A university robotics laboratory runs a course on swimming machines that bend instead of turning on hinges. It needs a soft robotic octopus: an eight-armed swimmer that students can handle, squeeze and let bump into the tank's glass. It swims in fresh water at room temperature, on a thin line from the tank's edge. An overhead camera follows it by one bright mark, so it needs no sensors of its own.

The tank side already has four air outlets, each set separately by a computer. They work at 0.7 bar, and their relief valves open at 1 bar. They vent when stopped, and the swimmer must then spread its arms by itself.

The laboratory's own workshop will build it. Its trade is casting soft rubber by hand: moulds come from a desktop printer and are filled by syringe, with no moulding press. One technician does the assembly.

| Need | Target or limit |
|---|---|
| Number built | 5 a year |
| Span, arms straight | 350 mm at most |
| Mass in air, without the line | 150 g at most |
| Peak thrust | 0.11 N |
| One full stroke with recovery | 2 s at most |
| Steering | Forward, turn to either side, roll both ways |
| Air pressure to hold | 1 bar |
| Line to the tank's edge | 1 m long, 3 mm across at most |
| Trim | Can be set to hover in fresh water |
| Camera mark | At least 7 mm across |
| Body and arms | No rigid part |

# The design

The supply is air at 0.7 bar on four outlets, and nothing in the arms may be rigid. So the arms must be their own motors: rubber that bends when filled and springs back when vented. The load is small. A peak thrust of 0.11 N over eight arms is 0.014 N each. Even at the far end of a 141 mm arm that is 0.014 × 141 = 2.0 N mm at the root. Most of the pressure will go into bending the rubber.

**How much of an arm should be driven**

I could run air chambers down the whole arm, or drive a short root and let a passive tail follow. I take a 40 mm root and a 100 mm tail. A root chamber holds about 0.6 ml between its end plugs, and four of them with their share of the body make about 4 ml on each air line. Filling should take about 0.45 s and venting 0.7 s, both estimates. Chambers 140 mm long would raise the volume to about 10 ml and the two times together to about 3 s, past the 2 s limit.

The tail supplies the paddle. Its broad face is about 800 mm². If a 90 degree curl takes 0.5 s, the tail's middle moves at about 0.22 m/s, and drag is ½ × 1000 × 1.2 × 0.0008 × 0.22² = 0.023 N. Eight arms give 0.19 N before the tails bend away from the water, so 0.11 N is plausible.

**Making rubber curl instead of swell**

A plain soft tube would balloon. At 1 bar, with a 5 mm inside radius and a 2.5 mm wall, the hoop stress is 0.1 × 5 / 2.5 = 0.2 MPa. Silicone of Shore 00-30 has already doubled its length at about 0.07 MPa. So each chamber is wound with 0.15 mm polyester thread at 0.3 mm pitch. A turn carries about 0.1 × 5.75 × 0.3 = 0.17 N, or 10 MPa, which is little for polyester. The thread stops the swelling and leaves the chamber free to lengthen.

The outer skin is in two halves. The side toward the head is soft silicone and the underside is stiff silicone of 40 Shore A. The line that keeps its length lies about 3.5 mm below the middle, so a 90 degree curl needs only 3.5 × 1.57 = 5.5 mm of stretch on the centre line.

One chamber would curl the arm but could not roll the robot. I put two half-round chambers side by side, with the wall between them in the plane of the curl. Equal pressures curl the arm and unequal ones swing it sideways:

- Curl: 0.07 MPa × 60 mm² × 3.5 mm = 15 N mm at working pressure, 21 at 1 bar. I estimate 119 degrees for a free root at 0.7 bar.
- Side bend: 0.07 × 25 × 1.92 = 3.4 N mm, taken 25 mm along the root, where the section is thinner. The stiff half skin resists it, and I expect only about 17 degrees.

The root tapers from 15 to 9 mm. Eight 15.6 mm sockets on a 23 mm radius leave about 2 mm of silicone between them at their floors. Roots of 18 mm would make the sockets run into each other. The arms lean 25 degrees behind the radial plane, so 65 degrees of curl already lays the root's end along the body's axis.

**Sixteen chambers on four lines**

Sixteen separate tubes of 1 mm would make a bundle over 4 mm wide and need sixteen outlets. A single tube would only swim forward. Four are enough if they are grouped well: the left chambers of four neighbouring arms, their right chambers, and the same for the other four arms. All four lines together swim forward. The two of one side turn it. All left or all right chambers roll it.

The sharing happens inside the body, in four flat half-round chambers 3 mm high, two above and two below, with a 2 mm floor and a 2 mm dividing wall. Sixteen channels of 1.4 mm lead to the sockets. They run along only two directions, so four slides can draw all their pins from the mould.

Flat rubber chambers would bulge. One upper chamber sees 0.1 × 558 = 56 N, so three 4 mm posts tie its floor to its closure. If the posts carried everything, each would see 19 N, or 1.5 MPa, with about 0.5 MPa of shear in its 3 mm deep bond. The closure's edges share the load, so the true figures are lower.

The tether is four bought polyurethane tubes, 1 mm outside and 0.7 mm inside, packed two by two. They end in epoxy in a printed resin connector 22.5 mm behind the base. One 3 mm hole takes them in, still packed, and four curved ways spread them inside. With four separate holes in its back, the line would widen to about 9.5 mm over its last 20 mm or so. Four bought stainless barbs and four 2 × 1 mm silicone tubes lead on into the bottom closure. No cable reaches the robot.

**Body size and floating level**

The body is 55 mm across the skirt and 53 mm high with its head. I estimate 67 g for body, closures and head. The same shapes at 65 mm would weigh 67 × 1.65 = 110 g and push the robot to about 177 g.

Silicone sinks, so enclosed air must carry the excess: about 9.3 ml in the arms, about 5 ml in the distribution chambers and 2.8 ml in a hollow in the head. I estimate the robot at 0.3 g light when vented and 3 g light when curled, because the chambers grow. A needle through the marker's seat can let about 1.3 ml of water into the head, and the robot should then hover over a stroke.

**Casting and closing it up**

At five robots a year, printed moulds and a syringe suit every piece that we cast in silicone. Body, head, closures and caps are the stiff grade; tails and liners are the soft one. The marker is cast in the stiff grade too, dyed bright orange, because a resin one would put a hard 7 mm stem in the head. For an arm, two cores are wound and paired, the soft skin is moulded over them, then the stiff one. Each core is drawn in turn and a 0.75 mm liner is cast against the thread round a thinner core. Caps close both ends, and each chamber is tried under water before the tail goes on.

The arm then snaps into its socket by two beaded nipples of unequal size, so it seats only with the stiff side away from the head. Silicone injected down grooves in the socket wall makes the permanent bond. All channels are checked while the body is still open. The bottom closure follows, with tubes and connector already tried on the bench. Its two stand pipes end in sight above the upper chambers' floor, where their bonds can be topped up. Top closure, head and marker go on last.

**Against the brief**

- Span: 2 × (23 + 141 × cos 25°) = 302 mm. Met.
- Mass: I aim at 125 g; the pieces add up to about 134 g by estimate. Met, to be confirmed on the scale.
- Thrust of 0.11 N: to be tested.
- Stroke: 0.5 s fill, 0.4 s glide and 0.8 s vent make 1.7 s. To be tested through the full tether, and with it whether the arms, which are cast straight, spread fully by themselves once vented.
- Steering: the grouping gives every manoeuvre. Roll is the weakest, because the side bend is small. To be tested.
- 1 bar: to be tested on every arm and every bond.
- Line: 1 m long, and four 1 mm tubes fit a 2.4 mm circle all the way into the connector. Met. The connector's epoxy is to be tested for leaks from one line to the next.
- Hovering: to be tested. It depends on small differences in silicone density, so each robot is trimmed in the tank.
- Mark: 8 mm. Met.
- No rigid part in body or arms: silicone and thread only, the marker and its stem included. Connector and barbs hang behind. Met. The soft stem's hold in the head is to be tested.
- Five a year: 5 × 8 = 40 arms, less than one a week from hand-filled moulds. Met.

I accept two weaknesses. A bonded arm cannot be changed. The four arms of a side always move alike. One fault stays open: at the full 0.7 bar the curled arms may touch the connector. Either the laboratory's computer must hold the strokes to about 0.55 bar, where a root curls 90 degrees, and I have yet to ask for that, or the connector must be moved or made smaller. The clearance must be worked out before release.

design.py (build123d, millimetres) builds the pieces and their assembly, and ends with product, the parts list, where each made piece names the folder of its shop programs. Its other words: bodies: what moves as one, the first standing still; joins: how the copies of a body hold; joints: a tree, each at 0 in the pose drawn; flexible: thin and springy; cables: drawn only; order: each copy with the way it comes from, and how far; show: about six seconds of the product at work; stands: false if it is held, hung or bolted down; tube: a soft hose that may be pinched shut; yearly: how many are made in a year; spec: the ratings, loads, sizes and flows of such a product; drives: what moves each axis; tools: tool points with their payload; balances: it walks, flies, swims or balances.

FILE: design.py
"""Soft octopus swimmer: a silicone body and eight thread-wound, air-driven arms on a four-way tether."""
import functools
import math

from build123d import *


# Each arm is cast straight and springs back to that shape when it is vented: only air curls its root, and only water bends its tail.

BOND = 0.15  # room a side for wet silicone or epoxy round every plug and in every seat
LEAD = 0.3  # lead-in on plugs, seats and sockets

# Body and head, z from the base toward the head; the wall between the two sets of arms lies on x = 0
BODY_D, BODY_H = 55, 53
BASE_D, BASE_EDGE, CONE_CROWN = 40, 0.6, 0.3
RIM_Z, RIM_ROUND = 16.5, 1.5  # widest ring of the skirt, and how far below it the cone ends
SEAM_D, SEAM_Z = 52, 19  # where the head sits on the body
RIDGES = [(23, 22), (20.5, 26), (18.8, 30)]  # (r, z) of the creases between the skirt's ridges
RIDGE_RISE = 0.3
DOME = [(17.9, 33.5), (16.6, 38), (14.7, 43), (11.9, 47.3), (7.3, 51.2)]  # (r, z)
# Air in the head carries part of the head's own weight; a needle through the marker's seat lets water in, to trim the robot until it hovers
FLOAT_D, FLOAT_TOP_D, FLOAT_TOP = 17, 9, 41
EYE_AT, EYE_Z = 90, 40  # degrees from +x
EYE_D, EYE_BALL_D, EYE_RISE = 10, 5.5, 1
RELIEF_D, RELIEF_SUNK = 1.8, 0.2
BROW = [(24, 33.5), (29, 36.5), (35, 39.5), (43, 42.5), (52, 45)]  # (degrees from the eye, z)
LID = [(degrees, 33.6) for degrees in (-17, -9, 0, 9, 17)]

# Distribution chambers: an upper and a lower one on each side
DIVIDER = 2
CHAMBER_H = 3
UPPER_R, UPPER_FLOOR = 19.5, 11  # heights
LOWER_R, LOWER_ROOF = 16.5, 9  # heights
CHAMBER_CORNER = 1.5
PLUG_TOP = LOWER_ROOF - CHAMBER_H  # of the bottom closure
POST_D, POST_R, POST_STEP = 4, 11, 45  # posts keep the flat chambers from ballooning
POST_LAP = 3  # each is bonded this deep into its closure, so that the bond is in shear
CLOSURE_D, CLOSURE_T = 35, 1.2
TOP_CLOSURE_D = 42
DIMPLE_D, DIMPLE_FLOOR_D, DIMPLE_DEPTH = 13, 12, 0.5
FEED_AT, RISER_D = 3, 6  # the four inlets stand on a square; two rise through the lower chambers
FEEDS = [(FEED_AT, -FEED_AT), (FEED_AT, FEED_AT), (-FEED_AT, FEED_AT), (-FEED_AT, -FEED_AT)]  # ways 1 to 4
UPPER_FEEDS = FEEDS[1::2]
PIPE_D, PIPE_PROUD = 2.8, 1  # the bottom closure's two stand pipes pass right through the risers, and end in view above the upper floor
PORT_D, PORT_SIDE, PORT_RISE = 1.4, 2.5, 2.3
PORTS = [(PORT_SIDE, PORT_RISE), (-PORT_SIDE, -PORT_RISE)]  # an arm's left chamber goes to the upper level, its right chamber to the lower

# Arms
ARMS = 8
ARM_STEP = 360 / ARMS
ROOT_R, ROOT_Z, DROOP = 23, 8.3, 25  # middle of an arm's root, and its lean behind the radial plane
ROOT_SUNK = 1.5  # the socket's wall laps the skins this far, all round
ACTIVE_L, TAIL_L = 40, 100
ROOT_D, TIP_D = 15, 9
ROOT_BORE, TIP_BORE = 10, 5  # across both chambers
LINER_T, THREAD_D = 0.75, 0.15
BORE_CORNER = 0.4
KEEL_W = 0.6  # where the skin ends in the groove between the two windings
STIFF_LINE = 3.5  # the underside keeps its length this far below the middle
SUCKERS, SUCKER_FIRST, SUCKER_STEP = 8, 5.8, 4.5  # in a row
SUCKER_ROWS = (-60, 0, 60)
SUCKER_D, SUCKER_TIP_D, SUCKER_H = 3.2, 2.2, 0.7
SUCKER_DRAFT, SUCKER_LIP = 0.2, 0.5
ROOT_CAP_T, ROOT_PLUG_L = 1, 2
LUG_W, LUG_T, LUG_L, LUG_AT = 2, 0.8, 1, 6.9  # keys the root cap to the stiff skin
NIPPLE_DS, NIPPLE_NECK = (3, 3.8), 1.7  # left and right differ, so that an arm seats only with its stiff side away from the head
NIPPLE_GRIP = 0.5  # each neck is this much larger than its seat, more than both can stray, and seals its port dry before any silicone goes in
BEAD_H, BEAD_L, BEAD_ROOM = 0.3, 1.2, 0.05  # a bead with a tapered nose snaps in behind each seat; the two hold the arm with about 6 N
NIPPLE_L = NIPPLE_NECK + BEAD_L
BED_T, SOCKET_GAP = 0.5, 0.3  # silicone under the root cap and round the root, injected when the arm is seated; that lifts it with under 1 N
SOCKET_D, SOCKET_FLOOR = ROOT_D + 2 * SOCKET_GAP, -ROOT_CAP_T - BED_T
RIBS, RIB_D, RIB_GRIP = 4, 1.2, 0.2  # ribs in the socket's wall centre the root and keep it from cocking
REST_D, REST_AT = 3, 7  # the cap stops on a rest at the foot of each rib
NEEDLE_D = 1  # a groove between each two ribs leads the needle to the bed
COLLAR_WALL, COLLAR_FLARE, COLLAR_L = 0.9, 30, 3  # the body blends onto each root: wall at the mouth, degrees, length
TIP_CAP_T, TIP_PLUG_L = 1, 1.5
PLUG_TAPER = 0.1  # the caps' plugs narrow this much a side, as their lead-in
KEY_W, KEY_T, KEY_L = 4, 2, 2  # pilots and clocks the tail
TAIL_ROWS = [  # (along, core diameter, width over the fins, fin thickness)
    (0, 8.8, TIP_D, 1.3), (10, 8.2, 9, 1.3), (20, 7.4, 9, 1.3), (30, 6.6, 9, 1.3), (40, 5.8, 9, 1.3), (50, 5, 9, 1.3),
    (60, 4.2, 8.7, 1.2), (70, 3.4, 8.1, 1.1), (80, 2.6, 7, 1), (90, 1.8, 5.2, 0.8), (96, 1.3, 3.4, 0.7), (TAIL_L, 1, 1.6, 0.6)]

# Marker, connector and tubes
MARKER_D, MARKER_Z = 8, 57.3
STEM_D, STEM_L = 3, 7
BARB_D, BARB_L = 4, 2
TUBE_D, TUBE_BORE = 2, 1
TUBE_SEAT, TUBE_STOP_D = 5, 1.3  # each inlet tube stops on a shoulder inside the bottom closure: its height above the base, and its bore
STRAND_D, STRAND_BORE = 1, 0.7  # the tether is four such tubes side by side, 2 mm wide in all
CONNECTOR_D, CONNECTOR_L = 21, 17
ENTRY_D, ENTRY_L = 3, 4  # one hole takes in the packed tether; from its floor on, each tube has its own way
PIP_D, PIP_RISE = 4, 1  # marks way 1
PIP_AT, PIP_LEAN = -45, 30  # degrees from +x, and toward the head
SHANK_D, SHANK_L = 2, 4.5  # of a hose barb
HOSE_STEM_D, HOSE_STEM_L, HOSE_BORE = 1.3, 5, 0.8
HOSE_CREST_D, HOSE_CREST_L = 1.6, 2  # the tube's bore is 0.3 tight on the stem and 0.6 on this
HUG = 0.05  # so much of that grip is left in the stretched end as drawn
CONNECTOR_GAP = 22.5  # from the base to the connector
TUBE_L = CONNECTOR_GAP + TUBE_SEAT
ON_FLOOR = (Align.CENTER, Align.CENTER, Align.MIN)
HANGING = (Align.CENTER, Align.CENTER, Align.MAX)


def between(at_root, at_tip, along):
    return at_root + (at_tip - at_root) * along / ACTIVE_L


def root_to_tip(section):
    """A layer's sections at root and tip. An actuator lies along z from its root, with x to its left and y toward its soft side."""
    return [Pos(0, 0, along) * section(along) for along in (0, ACTIVE_L)]


def corner_of(radius, flat, corner):
    """Centre of a half-round's upper corner, and the point where that corner meets the round."""
    centre = Vector(flat + corner, math.sqrt((radius - corner) ** 2 - (flat + corner) ** 2))
    return centre, centre * (radius / (radius - corner))


def half_round(radius, flat, corner, side=1):
    """A D with round corners; its flat stands off the middle by flat, on the side given."""
    centre, meet = corner_of(radius, flat, corner)
    crest = centre + (Vector(-1, 0) + meet.normalized()).normalized() * corner
    with BuildSketch(mode=Mode.PRIVATE) as sketch:
        with BuildLine():
            ThreePointArc((side * meet.X, -meet.Y), (side * radius, 0), (side * meet.X, meet.Y))
            for up in (1, -1):
                ThreePointArc((side * meet.X, up * meet.Y), (side * crest.X, up * crest.Y), (side * flat, up * centre.Y))
            Line((side * flat, centre.Y), (side * flat, -centre.Y))
        make_face()
    face = sketch.face()
    return face if face.normal_at().Z > 0 else -face


def chamber_section(along, grown, side):
    """An arm's chamber, grown outward by the layers round it."""
    return half_round(between(ROOT_BORE, TIP_BORE, along) / 2 + grown, LINER_T + THREAD_D - grown, BORE_CORNER + grown, side)


def wound_section(along):
    """Both windings together, as the skins close round them."""
    radius, corner = between(ROOT_BORE, TIP_BORE, along) / 2 + LINER_T + THREAD_D, BORE_CORNER + LINER_T + THREAD_D
    centre, meet = corner_of(radius, 0, corner)
    keel = Vector(KEEL_W / 2, centre.Y + math.sqrt(corner**2 - (corner - KEEL_W / 2) ** 2))
    crest = centre + ((keel + meet) / 2 - centre).normalized() * corner
    with BuildSketch(mode=Mode.PRIVATE) as sketch:
        with BuildLine():
            for way in (1, -1):
                ThreePointArc((way * meet.X, -meet.Y), (way * radius, 0), (way * meet.X, meet.Y))
                Line((keel.X, way * keel.Y), (-keel.X, way * keel.Y))
                for up in (1, -1):
                    ThreePointArc((way * meet.X, up * meet.Y), (way * crest.X, up * crest.Y), (way * keel.X, up * keel.Y))
        make_face()
    return sketch.face()


def sucker_seats():
    """The plane and diameter of each sucker on the stiff side."""
    places = [SUCKER_FIRST + k * SUCKER_STEP for k in range(SUCKERS)]
    return [(Plane(Rot(0, 0, row) * Pos(0, -between(ROOT_D, TIP_D, along) / 2, along) * Rot(90, 0, 0)), between(SUCKER_D, SUCKER_TIP_D, along))
            for along in places for row in SUCKER_ROWS]


@functools.cache
def horn():
    """The actuator's outside; its stiff side has the suckers and the notch for the root cap's lug."""
    with BuildPart(mode=Mode.PRIVATE) as part:
        Cone(ROOT_D / 2, TIP_D / 2, ACTIVE_L, align=ON_FLOOR)
        for seat, d in sucker_seats():
            with Locations(seat):
                Cone(d / 2 + SUCKER_DRAFT, d / 2 - SUCKER_DRAFT, 2 * SUCKER_H)
            with Locations(seat.offset(SUCKER_H)):
                Cone(d / 2 - SUCKER_LIP - 2 * SUCKER_DRAFT, d / 2 - SUCKER_LIP, SUCKER_H, mode=Mode.SUBTRACT)
        with Locations((0, -LUG_AT - LUG_T / 2)):
            Box(LUG_W + 2 * BOND, 2 * (LUG_T + BOND), 2 * (LUG_L + BOND), mode=Mode.SUBTRACT)
    return part.part


@functools.cache
def wound_pair():
    with BuildPart(mode=Mode.PRIVATE) as part:
        loft(root_to_tip(wound_section))
    return part.part


def skin(side):
    """The half of the actuator's outside toward +y or -y."""
    with BuildPart() as part:
        add(horn())
        split(bisect_by=Plane((0, 0, 0), z_dir=(0, side, 0)))
        add(wound_pair(), mode=Mode.SUBTRACT)
    return part.part


def make_top_skin():
    return skin(1)


def make_underside_skin():
    return skin(-1)


def sleeve(inside, outside, side):
    with BuildPart() as part:
        loft(root_to_tip(lambda along: chamber_section(along, outside, side)))
        loft(root_to_tip(lambda along: chamber_section(along, inside, side)), mode=Mode.SUBTRACT)
    return part.part


def make_left_liner():
    return sleeve(0, LINER_T, 1)


def make_right_liner():
    return sleeve(0, LINER_T, -1)


# A winding is 133 turns at a pitch of 0.3 (a helix angle of 0.65 degrees), the two of opposite hand. Half of that pitch is open, so skin and liner
# cure together through it, and liner to liner between the chambers; each end lies under three lapped turns. It is drawn as the sleeve it forms
def make_left_winding():
    return sleeve(LINER_T, LINER_T + THREAD_D, 1)


def make_right_winding():
    return sleeve(LINER_T, LINER_T + THREAD_D, -1)


def nipple(d, grip=0, room=0):
    """A nipple under the root cap, or with grip and room, its seat."""
    with BuildPart(mode=Mode.PRIVATE) as part:
        with Locations((0, 0, -ROOT_CAP_T)):
            Cylinder((d - grip) / 2, NIPPLE_NECK, align=HANGING)
        with Locations((0, 0, -ROOT_CAP_T - NIPPLE_NECK)):
            Cone(d / 2 - BEAD_H + room, d / 2 + BEAD_H + room, BEAD_L, align=HANGING)
    return part.part


def make_root_cap():
    nipples = [Pos(port) * nipple(d) for port, d in zip(PORTS, NIPPLE_DS)]
    with BuildPart() as part:
        Cylinder(ROOT_D / 2, ROOT_CAP_T, align=HANGING)
        chamfer(part.edges().group_by(Axis.Z)[0], LEAD)
        add(nipples)
        with Locations((0, -LUG_AT)):
            Box(LUG_W, LUG_T, LUG_L, align=ON_FLOOR)
        for side in (1, -1):
            loft([chamber_section(0, -BOND, side), Pos(0, 0, ROOT_PLUG_L) * chamber_section(ROOT_PLUG_L, -BOND - PLUG_TAPER, side)])
        with Locations(*PORTS):
            Hole(PORT_D / 2)
    return part.part


@functools.cache
def socket_room():
    """One socket from its floor to its mouth, with its lead-in and needle grooves, less its ribs and rests."""
    depth = ROOT_SUNK - SOCKET_FLOOR
    with BuildPart(mode=Mode.PRIVATE) as part:
        with Locations((0, 0, SOCKET_FLOOR)):
            Cylinder(SOCKET_D / 2, depth, align=ON_FLOOR)
            with PolarLocations(SOCKET_D / 2, RIBS, start_angle=180 / RIBS):
                Cylinder(NEEDLE_D / 2, depth, align=ON_FLOOR)
            with PolarLocations(ROOT_D / 2 - RIB_GRIP + RIB_D / 2, RIBS):
                Cylinder(RIB_D / 2, depth, align=ON_FLOOR, mode=Mode.SUBTRACT)
            with PolarLocations(REST_AT, RIBS):
                Cylinder(REST_D / 2, BED_T, align=ON_FLOOR, mode=Mode.SUBTRACT)
        with Locations((0, 0, ROOT_SUNK)):
            Cone(ROOT_D / 2 - 2 * RIB_GRIP, SOCKET_D / 2 + LEAD, SOCKET_GAP + 2 * RIB_GRIP + LEAD, align=HANGING)
    return part.part


def make_socket_bond():
    """The silicone as it cures under the root cap and round the skins, up to the socket's mouth."""
    room = socket_room()
    with BuildPart() as part:
        add(room)
        Cone(ROOT_D / 2, TIP_D / 2, ACTIVE_L, align=ON_FLOOR, mode=Mode.SUBTRACT)
        Cylinder(ROOT_D / 2, ROOT_CAP_T, align=HANGING, mode=Mode.SUBTRACT)
        for port, d in zip(PORTS, NIPPLE_DS):
            with Locations(port):
                Hole(d / 2)
    return part.part


def key_sketch(room=0):
    with BuildSketch(mode=Mode.PRIVATE) as sketch:
        SlotOverall(KEY_W + 2 * room, KEY_T + 2 * room)
    return sketch.sketch


def make_tip_cap():
    with BuildPart() as part:
        Cylinder(TIP_D / 2, TIP_CAP_T, align=ON_FLOOR)
        for side in (1, -1):
            loft([chamber_section(ACTIVE_L, -BOND, side), Pos(0, 0, -TIP_PLUG_L) * chamber_section(ACTIVE_L, -BOND - PLUG_TAPER, side)])
        extrude(Pos(0, 0, TIP_CAP_T) * key_sketch(), KEY_L)
        chamfer(part.edges().group_by(Axis.Z)[-1], LEAD)
    return part.part


def finned_section(core_d, width, fin_t):
    with BuildSketch(mode=Mode.PRIVATE) as sketch:
        Circle(core_d / 2)
        Rectangle(width, fin_t)
        Rectangle(fin_t, width)
    return sketch.face()


def make_tail():
    with BuildPart() as part:
        loft([Pos(0, 0, along) * finned_section(*sizes) for along, *sizes in TAIL_ROWS])
        extrude(key_sketch(BOND), KEY_L + BOND, mode=Mode.SUBTRACT)
    return part.part


# Where each arm's root lies on the body: x to the arm's left, y toward the head, z out of the socket
SOCKETS = [Rot(0, 0, ARM_STEP * (k + 0.5)) * Pos(ROOT_R, 0, ROOT_Z) * Rot(0, 90 + DROOP, 0) * Rot(0, 0, 90) for k in range(ARMS)]


def nipple_seat(d):
    """A tight throat with a lead-in, and room for the bead behind it."""
    room, throat = nipple(d, NIPPLE_GRIP, BEAD_ROOM), (d - NIPPLE_GRIP) / 2
    with BuildPart(mode=Mode.PRIVATE) as part:
        add(room)
        with Locations((0, 0, SOCKET_FLOOR)):
            Cone(throat, throat + LEAD, LEAD, align=HANGING)
    return part.part


def channels():
    """Start and length of the sixteen channels. They run along x or y, so that four slides can draw them"""
    found = []
    for socket in SOCKETS:
        out = max((Vector(1, 0), Vector(0, 1), Vector(-1, 0), Vector(0, -1)), key=socket.position.dot)
        for port, chamber_r in zip(PORTS, (UPPER_R, LOWER_R)):
            start = (socket * Pos(*port, -ROOT_CAP_T - NIPPLE_L)).position + out * (PORT_D / 2)
            aside = abs(out.cross(start).Z) + PORT_D / 2
            found.append((Plane(start, z_dir=-out), start.dot(out) - math.sqrt(chamber_r**2 - aside**2) + LEAD))
    return found


def chamber_pair(radius, z, room=0):
    """The two half-round chambers of one level, or with room, the plugs that close them."""
    return [Pos(0, 0, z) * half_round(radius - room, DIVIDER / 2 + room, CHAMBER_CORNER - room, side) for side in (1, -1)]


def post_places():
    return [(side * POST_R * math.cos(math.radians(a)), POST_R * math.sin(math.radians(a))) for side in (1, -1) for a in (-POST_STEP, 0, POST_STEP)]


def body_blank():
    """The body's outside: a slightly crowned cone square to the sockets, under the skirt's round rim, and a collar round each socket."""
    cone_top = RIM_Z - RIM_ROUND
    with BuildPart(mode=Mode.PRIVATE) as part:
        with BuildSketch(Plane.XZ) as profile:
            with BuildLine():
                faces = Polyline((SEAM_D / 2, SEAM_Z), (0, SEAM_Z), (0, 0), (BASE_D / 2, 0))
                cone = SagittaArc(faces @ 1, (BASE_D / 2 + cone_top * math.tan(math.radians(DROOP)), cone_top), -CONE_CROWN)
                Spline(cone @ 1, (BODY_D / 2, RIM_Z), faces @ 0, tangents=[cone % 1, (0, 1), (-0.7, 1)])
            make_face()
            fillet(profile.vertices().group_by(Axis.Y)[0].sort_by(Axis.X)[-1], BASE_EDGE)
        revolve(axis=Axis.Z)
        mouth = SOCKET_D / 2 + COLLAR_WALL
        with Locations(*SOCKETS), Locations((0, 0, ROOT_SUNK)):
            Cone(mouth + COLLAR_L * math.tan(math.radians(COLLAR_FLARE)), mouth, COLLAR_L, align=HANGING)
        split(bisect_by=Plane.XY)
    return part.part


def make_body():
    rooms = [socket_room(), *(Pos(port) * nipple_seat(d) for port, d in zip(PORTS, NIPPLE_DS))]
    with BuildPart() as part:
        add(body_blank())
        Cylinder(CLOSURE_D / 2 + BOND, CLOSURE_T, align=ON_FLOOR, mode=Mode.SUBTRACT)
        extrude(chamber_pair(LOWER_R, 0), LOWER_ROOF, mode=Mode.SUBTRACT)
        extrude(chamber_pair(UPPER_R, UPPER_FLOOR), SEAM_Z - UPPER_FLOOR, mode=Mode.SUBTRACT)
        for foot in (Plane.XY.offset(UPPER_FLOOR), Plane((0, 0, LOWER_ROOF), z_dir=(0, 0, -1))):
            with Locations(foot), Locations(*post_places()):
                Cylinder(POST_D / 2, CHAMBER_H + POST_LAP, align=ON_FLOOR)
            chamfer(part.edges(Select.LAST).group_by(Axis(foot.origin, foot.z_dir))[-1], LEAD)
        with Locations(Plane.XY.offset(PLUG_TOP)), Locations(*UPPER_FEEDS):
            Cylinder(RISER_D / 2, CHAMBER_H, align=ON_FLOOR)
            Cylinder(PIPE_D / 2 + BOND, UPPER_FLOOR - PLUG_TOP, align=ON_FLOOR, mode=Mode.SUBTRACT)
            Cone(PIPE_D / 2 + BOND + LEAD, PIPE_D / 2 + BOND, LEAD, align=ON_FLOOR, mode=Mode.SUBTRACT)
        with Locations(*SOCKETS):
            add(rooms, mode=Mode.SUBTRACT)
        for start, length in channels():
            with Locations(start):
                Cylinder(PORT_D / 2, length, align=ON_FLOOR, mode=Mode.SUBTRACT)
    return part.part


def make_bottom_closure():
    with BuildPart() as part:
        Cylinder(CLOSURE_D / 2, CLOSURE_T, align=ON_FLOOR)
        extrude(chamber_pair(LOWER_R, CLOSURE_T, BOND), PLUG_TOP - CLOSURE_T)
        with Locations(Plane.XY.offset(PLUG_TOP)), Locations(*post_places()):
            Cylinder(POST_D / 2 + BOND, POST_LAP + BOND, align=HANGING, mode=Mode.SUBTRACT)
        chamfer(part.edges().group_by(Axis.Z)[-1], LEAD)
        with Locations(Plane.XY.offset(PLUG_TOP)), Locations(*UPPER_FEEDS):
            Cylinder(PIPE_D / 2, UPPER_FLOOR + PIPE_PROUD - PLUG_TOP, align=ON_FLOOR)
        chamfer(part.edges().group_by(Axis.Z)[-1], LEAD)
        Cone(DIMPLE_D / 2, DIMPLE_FLOOR_D / 2, DIMPLE_DEPTH, align=ON_FLOOR, mode=Mode.SUBTRACT)
        with Locations(Plane((0, 0, DIMPLE_DEPTH), z_dir=(0, 0, -1))), Locations(*FEEDS):
            CounterSinkHole(TUBE_D / 2 + BOND, TUBE_D / 2 + BOND + LEAD, TUBE_SEAT - DIMPLE_DEPTH, 90)
            Hole(TUBE_STOP_D / 2)
    return part.part


def make_top_closure():
    with BuildPart() as part:
        with Locations((0, 0, SEAM_Z)):
            Cylinder(TOP_CLOSURE_D / 2, CLOSURE_T, align=ON_FLOOR)
        extrude(chamber_pair(UPPER_R, UPPER_FLOOR + CHAMBER_H, BOND), SEAM_Z - UPPER_FLOOR - CHAMBER_H)
        with Locations(Plane.XY.offset(UPPER_FLOOR + CHAMBER_H)), Locations(*post_places()):
            Cylinder(POST_D / 2 + BOND, POST_LAP + BOND, align=ON_FLOOR, mode=Mode.SUBTRACT)
        levels = part.edges().group_by(Axis.Z)
        chamfer(levels[0] + levels[-1], LEAD)
    return part.part


def on_dome(degrees, z, sunk=0):
    """A point on the head, so many degrees round from +x."""
    rows = [RIDGES[-1], *DOME]
    (r0, z0), (r1, z1) = next(pair for pair in zip(rows, rows[1:]) if pair[1][1] >= z)
    r = r0 + (r1 - r0) * (z - z0) / (z1 - z0) - sunk
    return Vector(r * math.cos(math.radians(degrees)), r * math.sin(math.radians(degrees)), z)


def eye():
    """The relief of one eye, on the +x side: a ball in a ring, a lid below and a slanting brow on each side."""
    lean = (on_dome(0, EYE_Z + 2) - on_dome(0, EYE_Z - 2)).normalized()
    seat = Plane(on_dome(0, EYE_Z), x_dir=lean, z_dir=(lean.Z, 0, -lean.X))
    with BuildPart(mode=Mode.PRIVATE) as part:
        with BuildSketch(Plane(seat.origin, x_dir=seat.x_dir, z_dir=-seat.y_dir)):
            with BuildLine():
                ball = RadiusArc((0, EYE_RISE), (EYE_BALL_D / 2, 0.2), EYE_BALL_D)
                ring = SagittaArc(ball @ 1, (EYE_D / 2, -1), RELIEF_D / 2)
                Polyline(ring @ 1, (EYE_D / 2 - 1, -2), (0, -2), ball @ 0)
            make_face()
        revolve(axis=Axis(seat.origin, seat.z_dir))
        for ridge in (LID, BROW, [(-degrees, z) for degrees, z in BROW]):
            with BuildLine(mode=Mode.PRIVATE) as path:
                Spline([on_dome(*spot, RELIEF_SUNK if 0 < k < len(ridge) - 1 else RELIEF_D * 0.7) for k, spot in enumerate(ridge)])
            with BuildSketch(Plane(path.line @ 0, z_dir=path.line % 0)):
                Circle(RELIEF_D / 2)
            sweep(path=path.line)
    return part.part


def make_head():
    with BuildPart() as part:
        with BuildSketch(Plane.XZ) as profile:
            with BuildLine():
                creases = [(SEAM_D / 2, SEAM_Z), *RIDGES]
                recess = TOP_CLOSURE_D / 2 + BOND
                Polyline((0, BODY_H), (0, FLOAT_TOP), (FLOAT_TOP_D / 2, FLOAT_TOP), (FLOAT_D / 2, SEAM_Z + CLOSURE_T),
                         (recess, SEAM_Z + CLOSURE_T), (recess, SEAM_Z), creases[0])
                for low, high in zip(creases, creases[1:]):
                    SagittaArc(low, high, -RIDGE_RISE)
                Spline(creases[-1], *DOME, (0, BODY_H), tangents=[(-0.25, 1), (-1, 0)])
            make_face()
            fillet(profile.vertices().sort_by_distance((FLOAT_TOP_D / 2, FLOAT_TOP))[0], FLOAT_TOP_D / 3)
        revolve(axis=Axis.Z)
        with Locations((0, 0, BODY_H - STEM_L)):
            Cylinder(STEM_D / 2, STEM_L, align=ON_FLOOR, mode=Mode.SUBTRACT)
            Cone(STEM_D / 2 + BOND, BARB_D / 2 + BOND, BARB_L, align=ON_FLOOR, mode=Mode.SUBTRACT)
        relief = eye()
        with PolarLocations(0, 2, start_angle=EYE_AT):
            add(relief)
    return part.part


def make_marker():
    reach = MARKER_Z - BODY_H + STEM_L
    with BuildPart() as part:
        Sphere(MARKER_D / 2)
        Cylinder(STEM_D / 2, reach - BARB_L, align=HANGING)
        with Locations((0, 0, -reach)):
            Cone(STEM_D / 2 - LEAD, BARB_D / 2, BARB_L, align=ON_FLOOR)
    return part.part


# Where the hose barbs stand on the connector, z pointing out
BARB_SEATS = [Pos(x, y, CONNECTOR_L) for x, y in FEEDS]


def strand_way(feed):
    """Middle of one way through the connector, from its tube's place in the packed tether to its barb's shank."""
    x, y = feed
    pack = STRAND_D / 2 / FEED_AT
    with BuildLine(mode=Mode.PRIVATE) as path:
        Spline((x * pack, y * pack, 0), (x, y, CONNECTOR_L - SHANK_L), tangents=[(0, 0, 1), (0, 0, 1)])
    return path.line


def make_branch_connector():
    """A solid ball: one hole takes in the packed tether from behind, and four curved ways spread its tubes to the barbs' shanks."""
    middle = Pos(0, 0, CONNECTOR_L / 2)
    with BuildPart() as part:
        with Locations(middle):
            Sphere(CONNECTOR_D / 2)
            Box(CONNECTOR_D + 1, CONNECTOR_D + 1, CONNECTOR_L, mode=Mode.INTERSECT)
        with Locations(middle * Rot(0, 0, PIP_AT) * Rot(0, 90 - PIP_LEAN, 0) * Pos(0, 0, (CONNECTOR_D - PIP_D) / 2 + PIP_RISE)):
            Sphere(PIP_D / 2)
        with Locations(*BARB_SEATS):
            CounterSinkHole(SHANK_D / 2 + BOND, SHANK_D / 2 + BOND + LEAD, SHANK_L, 90)
        with Locations(Rot(180, 0, 0)):
            CounterSinkHole(ENTRY_D / 2, ENTRY_D / 2 + LEAD, ENTRY_L, 90)
        for feed in FEEDS:
            path = strand_way(feed)
            with BuildSketch(Plane(path @ 0, z_dir=path % 0)):
                Circle(STRAND_D / 2 + BOND)
            sweep(path=path, mode=Mode.SUBTRACT)
    return part.part


def make_hose_barb():
    """z = 0 is the shoulder that the tube stops on."""
    crest = HOSE_STEM_L - HOSE_CREST_L
    with BuildPart() as part:
        with BuildSketch(Plane.XZ):
            Polygon((HOSE_BORE / 2, HOSE_STEM_L), (HOSE_BORE / 2, -SHANK_L), (SHANK_D / 2, -SHANK_L), (SHANK_D / 2, 0), (HOSE_STEM_D / 2, 0),
                    (HOSE_STEM_D / 2, crest), (HOSE_CREST_D / 2, crest), (TUBE_BORE / 2, HOSE_STEM_L), align=None)
        revolve(axis=Axis.Z)
    return part.part


def make_inlet_tube():
    """Its lower end is drawn as the barb stretches it; the rubber keeps its section."""
    crest = HOSE_STEM_L - HOSE_CREST_L
    bores = [(HOSE_STEM_D - HUG, 0), (HOSE_STEM_D - HUG, crest - HOSE_CREST_L / 2), (HOSE_CREST_D - HUG, crest), (TUBE_BORE, HOSE_STEM_L), (TUBE_BORE, TUBE_L)]
    with BuildPart() as part:
        with BuildSketch(Plane.XZ):
            Polygon(*((bore / 2, z) for bore, z in bores), *((math.sqrt(bore**2 + TUBE_D**2 - TUBE_BORE**2) / 2, z) for bore, z in reversed(bores)), align=None)
        revolve(axis=Axis.Z)
    return part.part


TAIL_TIP = (SOCKETS[0] * Pos(0, TAIL_ROWS[-1][2] / 2, ACTIVE_L + TIP_CAP_T + TAIL_L)).position
AXIS_HEIGHT = math.hypot(TAIL_TIP.X, TAIL_TIP.Y)
ROBOT = Pos(0, 0, AXIS_HEIGHT) * Rot(0, 90, 0) * Rot(0, 0, 180 - ARM_STEP / 2)
CONNECTOR = ROBOT * Pos(0, 0, -CONNECTOR_GAP - CONNECTOR_L)
ROOTS = [ROBOT * socket for socket in SOCKETS]
TIPS = [root * Pos(0, 0, ACTIVE_L) for root in ROOTS]
TAILS = [tip * Pos(0, 0, TIP_CAP_T) for tip in TIPS]

if __name__ == "__main__":
    top_skin, underside_skin, tail = make_top_skin(), make_underside_skin(), make_tail()
    left_liner, right_liner, left_winding, right_winding = make_left_liner(), make_right_liner(), make_left_winding(), make_right_winding()
    socket_bond, root_cap, tip_cap, inlet_tube, hose_barb = make_socket_bond(), make_root_cap(), make_tip_cap(), make_inlet_tube(), make_hose_barb()
    assembly = Compound(children=[
        ROBOT * make_body(),  # Body-1
        ROBOT * make_head(),  # Head-1
        ROBOT * make_top_closure(),  # Top closure-1
        ROBOT * make_bottom_closure(),  # Bottom closure-1
        ROBOT * Pos(0, 0, MARKER_Z) * make_marker(),  # Marker-1
        CONNECTOR * make_branch_connector(),  # Branch connector-1
        *[CONNECTOR * seat * hose_barb for seat in BARB_SEATS],  # Hose barb
        *[ROBOT * Pos(x, y, TUBE_SEAT - TUBE_L) * inlet_tube for x, y in FEEDS],  # Inlet tube
        *[place * socket_bond for place in ROOTS],  # Socket bond
        *[place * root_cap for place in ROOTS],  # Root cap
        *[place * top_skin for place in ROOTS],  # Top skin
        *[place * underside_skin for place in ROOTS],  # Underside skin
        *[place * left_winding for place in ROOTS],  # Left winding
        *[place * right_winding for place in ROOTS],  # Right winding
        *[place * left_liner for place in ROOTS],  # Left liner
        *[place * right_liner for place in ROOTS],  # Right liner
        *[place * tip_cap for place in TIPS],  # Tip cap
        *[place * tail for place in TAILS],  # Tail
    ])


def spot(place, *offset):
    return [round(v, 3) for v in (place * Pos(*offset or (0, 0, 0))).position]


def way(place, *direction):
    return [round(v, 5) for v in (place * Pos(*direction)).position - place.position]


def made(folder, finish, material="silicone", **more):
    return {"folder": folder, "material": material, "finish": finish, **more}


# Two platinum-cure grades go by the one name "silicone": STIFF is pink, 40 Shore A, 1.18 g/ml, and SOFT is translucent, Shore 00-30, 1.07 g/ml
STIFF, SOFT = "#e8b9bb plastic", "#d9cdd0 plastic"
THREAD = {"bought": f"polyester thread {THREAD_D} mm, 3 m", "material": "polyester", "finish": "#39445c plastic", "grams": 0.08, "flexible": True}
NUMBERED = list(enumerate(zip(ROOTS, TIPS, TAILS), 1))
LAYERS = ("Top skin", "Underside skin", "Left winding", "Right winding", "Left liner", "Right liner")
TUBES = [f"Inlet tube-{n}" for n in range(1, len(FEEDS) + 1)]
BARBS = [f"Hose barb-{n}" for n in range(1, len(FEEDS) + 1)]
RATED_BAR, PEAK_BAR = 0.7, 1  # the working pressure curls a free root by 119 degrees
THRUST = 0.11  # newtons at the peak of a stroke
TETHER = [  # the middle of the metre of tether, from the connector down between the tails, in loops on the floor and away to the regulators
    (-62, 0, 150), (-85, -5, 136), (-99, -11, 121), (-116, -17, 104), (-144, -32, 78), (-167, -64, 50), (-177, -100, 25), (-155, -141, 6), (-116, -157, 1.2),
    (-77, -144, 1.2), (-63, -113, 1.2), (-77, -72, 1.2), (-102, -54, 1.2), (-134, -56, 1.2), (-147, -72, 3), (-124, -85, 5), (-97, -76, 5), (-65, -39, 3),
    (-3, 14, 1.2), (62, 23, 1.2), (118, -6, 1.2), (167, -60, 1.2), (191, -111, 1.2), (192, -142, 1.2)]
# One chamber alone bends a free root sideways by 17 degrees at the working pressure and by 25 at the peak; the stiff half of the skin allows no more
CURL_RANGE, SIDE_RANGE, TRAIL_RANGE = [0, 90], [-20, 20], [-60, 90]
CURL_PIVOT, TRAIL_PIVOT = 6.5, 15  # below the root's middle; along the tail
SIDE_SECTION = 25  # the thin end yields most, so the moment that holds the far cap straight is that of the section this far from the root
# The curl's hinge follows the root's chord, which turns half as far as its end: SWEPT is a curl of 90 degrees, at 0.55 bar
SWEPT, SWING = 45, 15
LAG, GLIDE, FOLD = -20, 22, 30  # a tail lags in the stroke, streams out behind after it, and folds inward as its arm spreads
AHEAD, ASTERN = [1, 0, 0], [-1, 0, 0]


def arm_joins(n):
    pairs = [("Top skin", "Left winding", "overmould"), ("Top skin", "Right winding", "overmould"),
             ("Underside skin", "Top skin", "overmould"), ("Underside skin", "Left winding", "overmould"), ("Underside skin", "Right winding", "overmould"),
             ("Left liner", "Left winding", "overmould"), ("Right liner", "Right winding", "overmould"),
             ("Tail", "Tip cap", "glue"), ("Root cap", "Socket bond", "glue"),
             *((cap, layer, "glue") for cap in ("Root cap", "Tip cap") for layer in ("Top skin", "Underside skin", "Left liner", "Right liner"))]
    return [[f"{a}-{n}", f"{b}-{n}", how] for a, b, how in pairs] + [[f"Root cap-{n}", "Body-1", "snap"], [f"Socket bond-{n}", "Body-1", "glue"]]


def arm_steps(n, root, tip):
    # The thread is wound on two cores, and the skins are moulded on rather than put on
    return [{"group": f"arm {n}", "steps": [
        {"put": [f"Left winding-{n}"], "in_place": "wound"},
        {"put": [f"Right winding-{n}"], "in_place": "wound"},
        {"put": [f"Top skin-{n}"], "from": way(root, 0, 1, 0), "travel": 20},
        {"put": [f"Underside skin-{n}"], "from": way(root, 0, -1, 0), "travel": 20},
        {"put": [f"Left liner-{n}"], "in_place": "poured"},  # one core at a time is drawn, and the liner is cast against the thread round a thinner one
        {"put": [f"Right liner-{n}"], "in_place": "poured"},
        {"put": [f"Tip cap-{n}"], "from": way(tip, 0, 0, 1), "travel": 5},
        {"put": [f"Root cap-{n}"], "from": way(root, 0, 0, -1), "travel": 5},  # each chamber is then tried under water, for an arm is bonded in for good
        {"put": [f"Tail-{n}"], "from": way(tip, 0, 0, 1), "travel": 5}]},
        {"put": [f"@arm {n}"], "from": way(root, 0, 0, 1), "travel": 10},  # wetted with alcohol only, until both beads snap in; when dry, each port is tried with air
        {"put": [f"Socket bond-{n}"], "in_place": "poured"}]  # by needle down each groove in turn, until it wells up all round


def arm_bodies(n):
    return {f"root {n}": [f"{layer}-{n}" for layer in LAYERS], f"tip {n}": [f"Tip cap-{n}"], f"tail {n}": [f"Tail-{n}"]}


def arm_joints(n, root, tip, tail):
    # There is no hinge: skins and liners bend evenly along the root's 40 mm, about both axes across it, and the tail bends any way along its whole length.
    hinge = lambda name, on, moves, at, axis, span, flexes: {
        "name": f"{name} {n}", "type": "hinge", "on": on, "moves": f"{moves} {n}", "at": at, "axis": axis, "range": span, "flexes": f"{flexes}-{n}"}
    across, pivot = way(root, 1, 0, 0), spot(root, 0, -CURL_PIVOT, ROOT_SUNK)
    return [hinge("curl", "body", "root", pivot, across, CURL_RANGE, "Root cap"),
            {**hinge("side", f"root {n}", "tip", spot(tip), way(tip, 0, 1, 0), SIDE_RANGE, "Tip cap"),
             "after": {f"curl {n}": SWEPT / 2}},  # one chamber alone gives half the curl, and bends the root toward the other
            {**hinge("trail", f"tip {n}", "tail", spot(tail, 0, 0, TRAIL_PIVOT), across, TRAIL_RANGE, "Tail"), "holds_by": "load"}]


def arm_drives(n):
    """The two chambers work as a differential: the sum of their pressures curls the arm, the difference bends it sideways."""
    chamber, wound = chamber_section(0, 0, 1), chamber_section(SIDE_SECTION, LINER_T, 1)  # rubber keeps its volume, so the air acts on all that the thread encloses

    def ratings(area, lever):
        """N m: pressure x section x lever."""
        return {name: round(bar / 10 * area * lever / 1000, 4) for name, bar in (("rated", RATED_BAR), ("peak", PEAK_BAR))}

    return [{"joint": f"curl {n}", "by": [f"Root cap-{n}", f"Left liner-{n}"], **ratings(2 * chamber.area, STIFF_LINE), "speed": 200},
            {"joint": f"side {n}", "by": [f"Right liner-{n}", f"Tip cap-{n}"], **ratings(wound.area, wound.center().X), "speed": 80, "with": f"curl {n}"}]


def strand(feed):
    """One polyurethane tube of the tether, set in epoxy in the connector; the four enter it as one line."""
    path = strand_way(feed)
    middle = [Vector(spot(CONNECTOR)), *map(Vector, TETHER)]
    lie = Vector(spot(CONNECTOR, *(path @ 0))) - middle[0]
    through = [["body", spot(CONNECTOR, *(path @ t)), way(CONNECTOR, *((path % t) * -1))] for t in (1, 0.5, 0)]
    for before, at, after in zip(middle, middle[1:], [*middle[2:], middle[-1]]):
        heading = (after - before).normalized()
        side = heading.cross(Vector(0, 0, 1)).normalized()
        through.append(["body", *([round(v, 3) for v in vector] for vector in (at + side * lie.Y + side.cross(heading) * lie.Z, heading))])
    return {"d": STRAND_D, "finish": "#c9c3b0 plastic", "through": through}


def air_way(socket, root, side):
    """From its tube of the tether to the far end of one chamber."""
    right, left = FEEDS[:2] if socket.position.X > 0 else FEEDS[2:]
    return {"of": "air", "bar": RATED_BAR, "bore": STRAND_BORE, "in": spot(CONNECTOR, *(left if side > 0 else right), CONNECTOR_L - SHANK_L - STRAND_D),
            "out": spot(root, side * TIP_BORE / 2.6, 0, ACTIVE_L - TIP_D)}


def stroke(seconds, curl, trail, side=0, arms=range(1, ARMS + 1)):
    return {"move": {f"{name} {n}": angle for n in arms for name, angle in (("curl", curl), ("trail", trail), ("side", side))}, "seconds": seconds}


product = {
    "name": "Soft octopus swimmer",
    "yearly": 5,
    "pieces": {
        "Body": made("body", STIFF), "Head": made("head", STIFF),
        "Top closure": made("top_closure", STIFF), "Bottom closure": made("bottom_closure", STIFF),
        "Root cap": made("root_cap", STIFF, flexible=True), "Tip cap": made("tip_cap", STIFF, flexible=True),
        "Top skin": made("top_skin", SOFT, flexible=True), "Underside skin": made("underside_skin", STIFF, flexible=True),
        "Left liner": made("left_liner", SOFT, flexible=True), "Right liner": made("right_liner", SOFT, flexible=True),
        "Socket bond": {"bought": "two-part platinum silicone, 40 Shore A, poured", "material": "silicone", "finish": STIFF, "grams": 0.14, "flexible": True},
        "Left winding": THREAD, "Right winding": THREAD,
        "Tail": made("tail", SOFT),
        "Marker": made("marker", "#ff4a10 plastic"),  # the stiff grade, dyed
        "Branch connector": made("branch_connector", "#2b3f96 plastic", "resin"),
        "Hose barb": {"bought": f"hose barb for {TUBE_BORE} mm bore, plain {SHANK_D} mm shank", "material": "stainless steel 316", "finish": "stainless steel", "grams": 0.13},
        "Inlet tube": {"bought": f"silicone tube {TUBE_D} x {TUBE_BORE}, {TUBE_L:g} long", "material": "silicone", "finish": "clear", "tube": TUBE_D, "grams": 0.08},
    },
    "bodies": {"body": ["Body-1"], **{name: copies for n, _ in NUMBERED for name, copies in arm_bodies(n).items()}},
    "joints": [joint for n, (root, tip, tail) in NUMBERED for joint in arm_joints(n, root, tip, tail)],
    "drives": [drive for n, _ in NUMBERED for drive in arm_drives(n)],
    "show": [stroke(0.5, SWEPT, LAG), stroke(0.4, SWEPT, GLIDE), stroke(0.8, 0, FOLD),  # a forward stroke: fill, glide and vent
             stroke(0.5, SWEPT / 2, 0, SWING), stroke(0.7, SWEPT / 2, 0, -SWING), stroke(0.6, 0, 0),  # roll both ways: ways 1 and 3, then 2 and 4
             stroke(0.5, SWEPT, LAG, arms=(7, 8, 1, 2)), stroke(0.8, 0, FOLD, arms=(7, 8, 1, 2)), stroke(0.3, 0, 0),  # turn: ways 1 and 2 alone
             stroke(0.5, SWEPT, LAG), stroke(0.5, SWEPT, GLIDE)],  # and forward again
    "joins": [["Top closure-1", "Body-1", "glue"], ["Bottom closure-1", "Body-1", "glue"], ["Head-1", "Body-1", "glue"], ["Head-1", "Top closure-1", "glue"],
              ["Marker-1", "Head-1", "snap"], *([barb, "Branch connector-1", "glue"] for barb in BARBS),  # epoxy
              *([tube, "Bottom closure-1", "glue"] for tube in TUBES),
              *([tube, barb, "press"] for tube, barb in zip(TUBES, BARBS)),
              *(join for n, _ in NUMBERED for join in arm_joins(n))],
    "order": [{"put": ["Body-1"]},
              *(step for n, (root, tip, _) in NUMBERED for step in arm_steps(n, root, tip)),
              {"group": "inlets", "steps": [
                  {"put": ["Branch connector-1"]},
                  {"put": BARBS, "from": AHEAD, "travel": 7},  # and the tether from behind; a wire through each way keeps the epoxy out
                  *({"put": [tube], "from": AHEAD, "travel": 7} for tube in TUBES),  # one by one, gripped at the end that goes on
                  {"put": ["Bottom closure-1"], "from": AHEAD, "travel": 10}]},  # each tube is wetted and pushed to its shoulder, a wire in its bore; the four ways are tried on the bench
              {"put": ["@inlets"], "from": ASTERN, "travel": 15},  # the stand pipes enter first; their bonds are topped up and tried from the open upper chambers
              {"put": ["Top closure-1"], "from": AHEAD, "travel": 10},
              {"put": ["Head-1"], "from": AHEAD, "travel": 10},
              {"put": ["Marker-1"], "from": AHEAD, "travel": 10}],
    "tools": [{"on": f"Tail-{n}", "at": spot(tail, 0, 0, TAIL_L), "payload_kg": round(THRUST / ARMS / 9.81, 4)} for n, (_, _, tail) in NUMBERED],
    # Supply: air only, 0.7 bar working, from four proportional regulators beside the tank, which vent their lines when stopped; relief valves there open at 1 bar.
    # Each way's 4 ml of chambers fill in about 0.45 s and vent in 0.7 s. There is no wire, board or sensor on the robot; a camera follows the marker.
    # Each way: regulator -> one tube of the tether -> branch connector -> barb -> inlet tube -> distribution chamber -> four channels -> four arm chambers.
    #   Way 1, at the pip: lower chamber, right chambers of arms 7, 8, 1, 2;  way 2: upper chamber, their left chambers
    #   Way 3: lower chamber, right chambers of arms 3, 4, 5, 6;  way 4: upper chamber, their left chambers
    # So the four arms of a side move alike, and sixteen bends share four pressures: all ways swim forward, 1 and 3 or 2 and 4 roll,
    # 1 and 2 or 3 and 4 turn about one axis, and 1 and 4 or 2 and 3 about the other.
    "cables": [strand(feed) for feed in FEEDS],
    "balances": True,
    # With its head dry it is 0.3 g light when vented and 3 g when curled, and swims just at the surface. About 1.3 ml of water in the head's 2.8 ml
    # makes it hover over a stroke; more makes it sink. Weight and lift then act within 0.3 mm of each other along the axis, so the arms can pitch it either way.
    "stands": False,  # nothing holds it but the water
    "spec": {"grams": 120 + 5,
             "loads": [{"in": copy, "bar": PEAK_BAR} for copy in ("Body-1", "Branch connector-1")],
             "flows": [air_way(socket, root, side) for socket, root in zip(SOCKETS, ROOTS) for side in (1, -1)]},
}
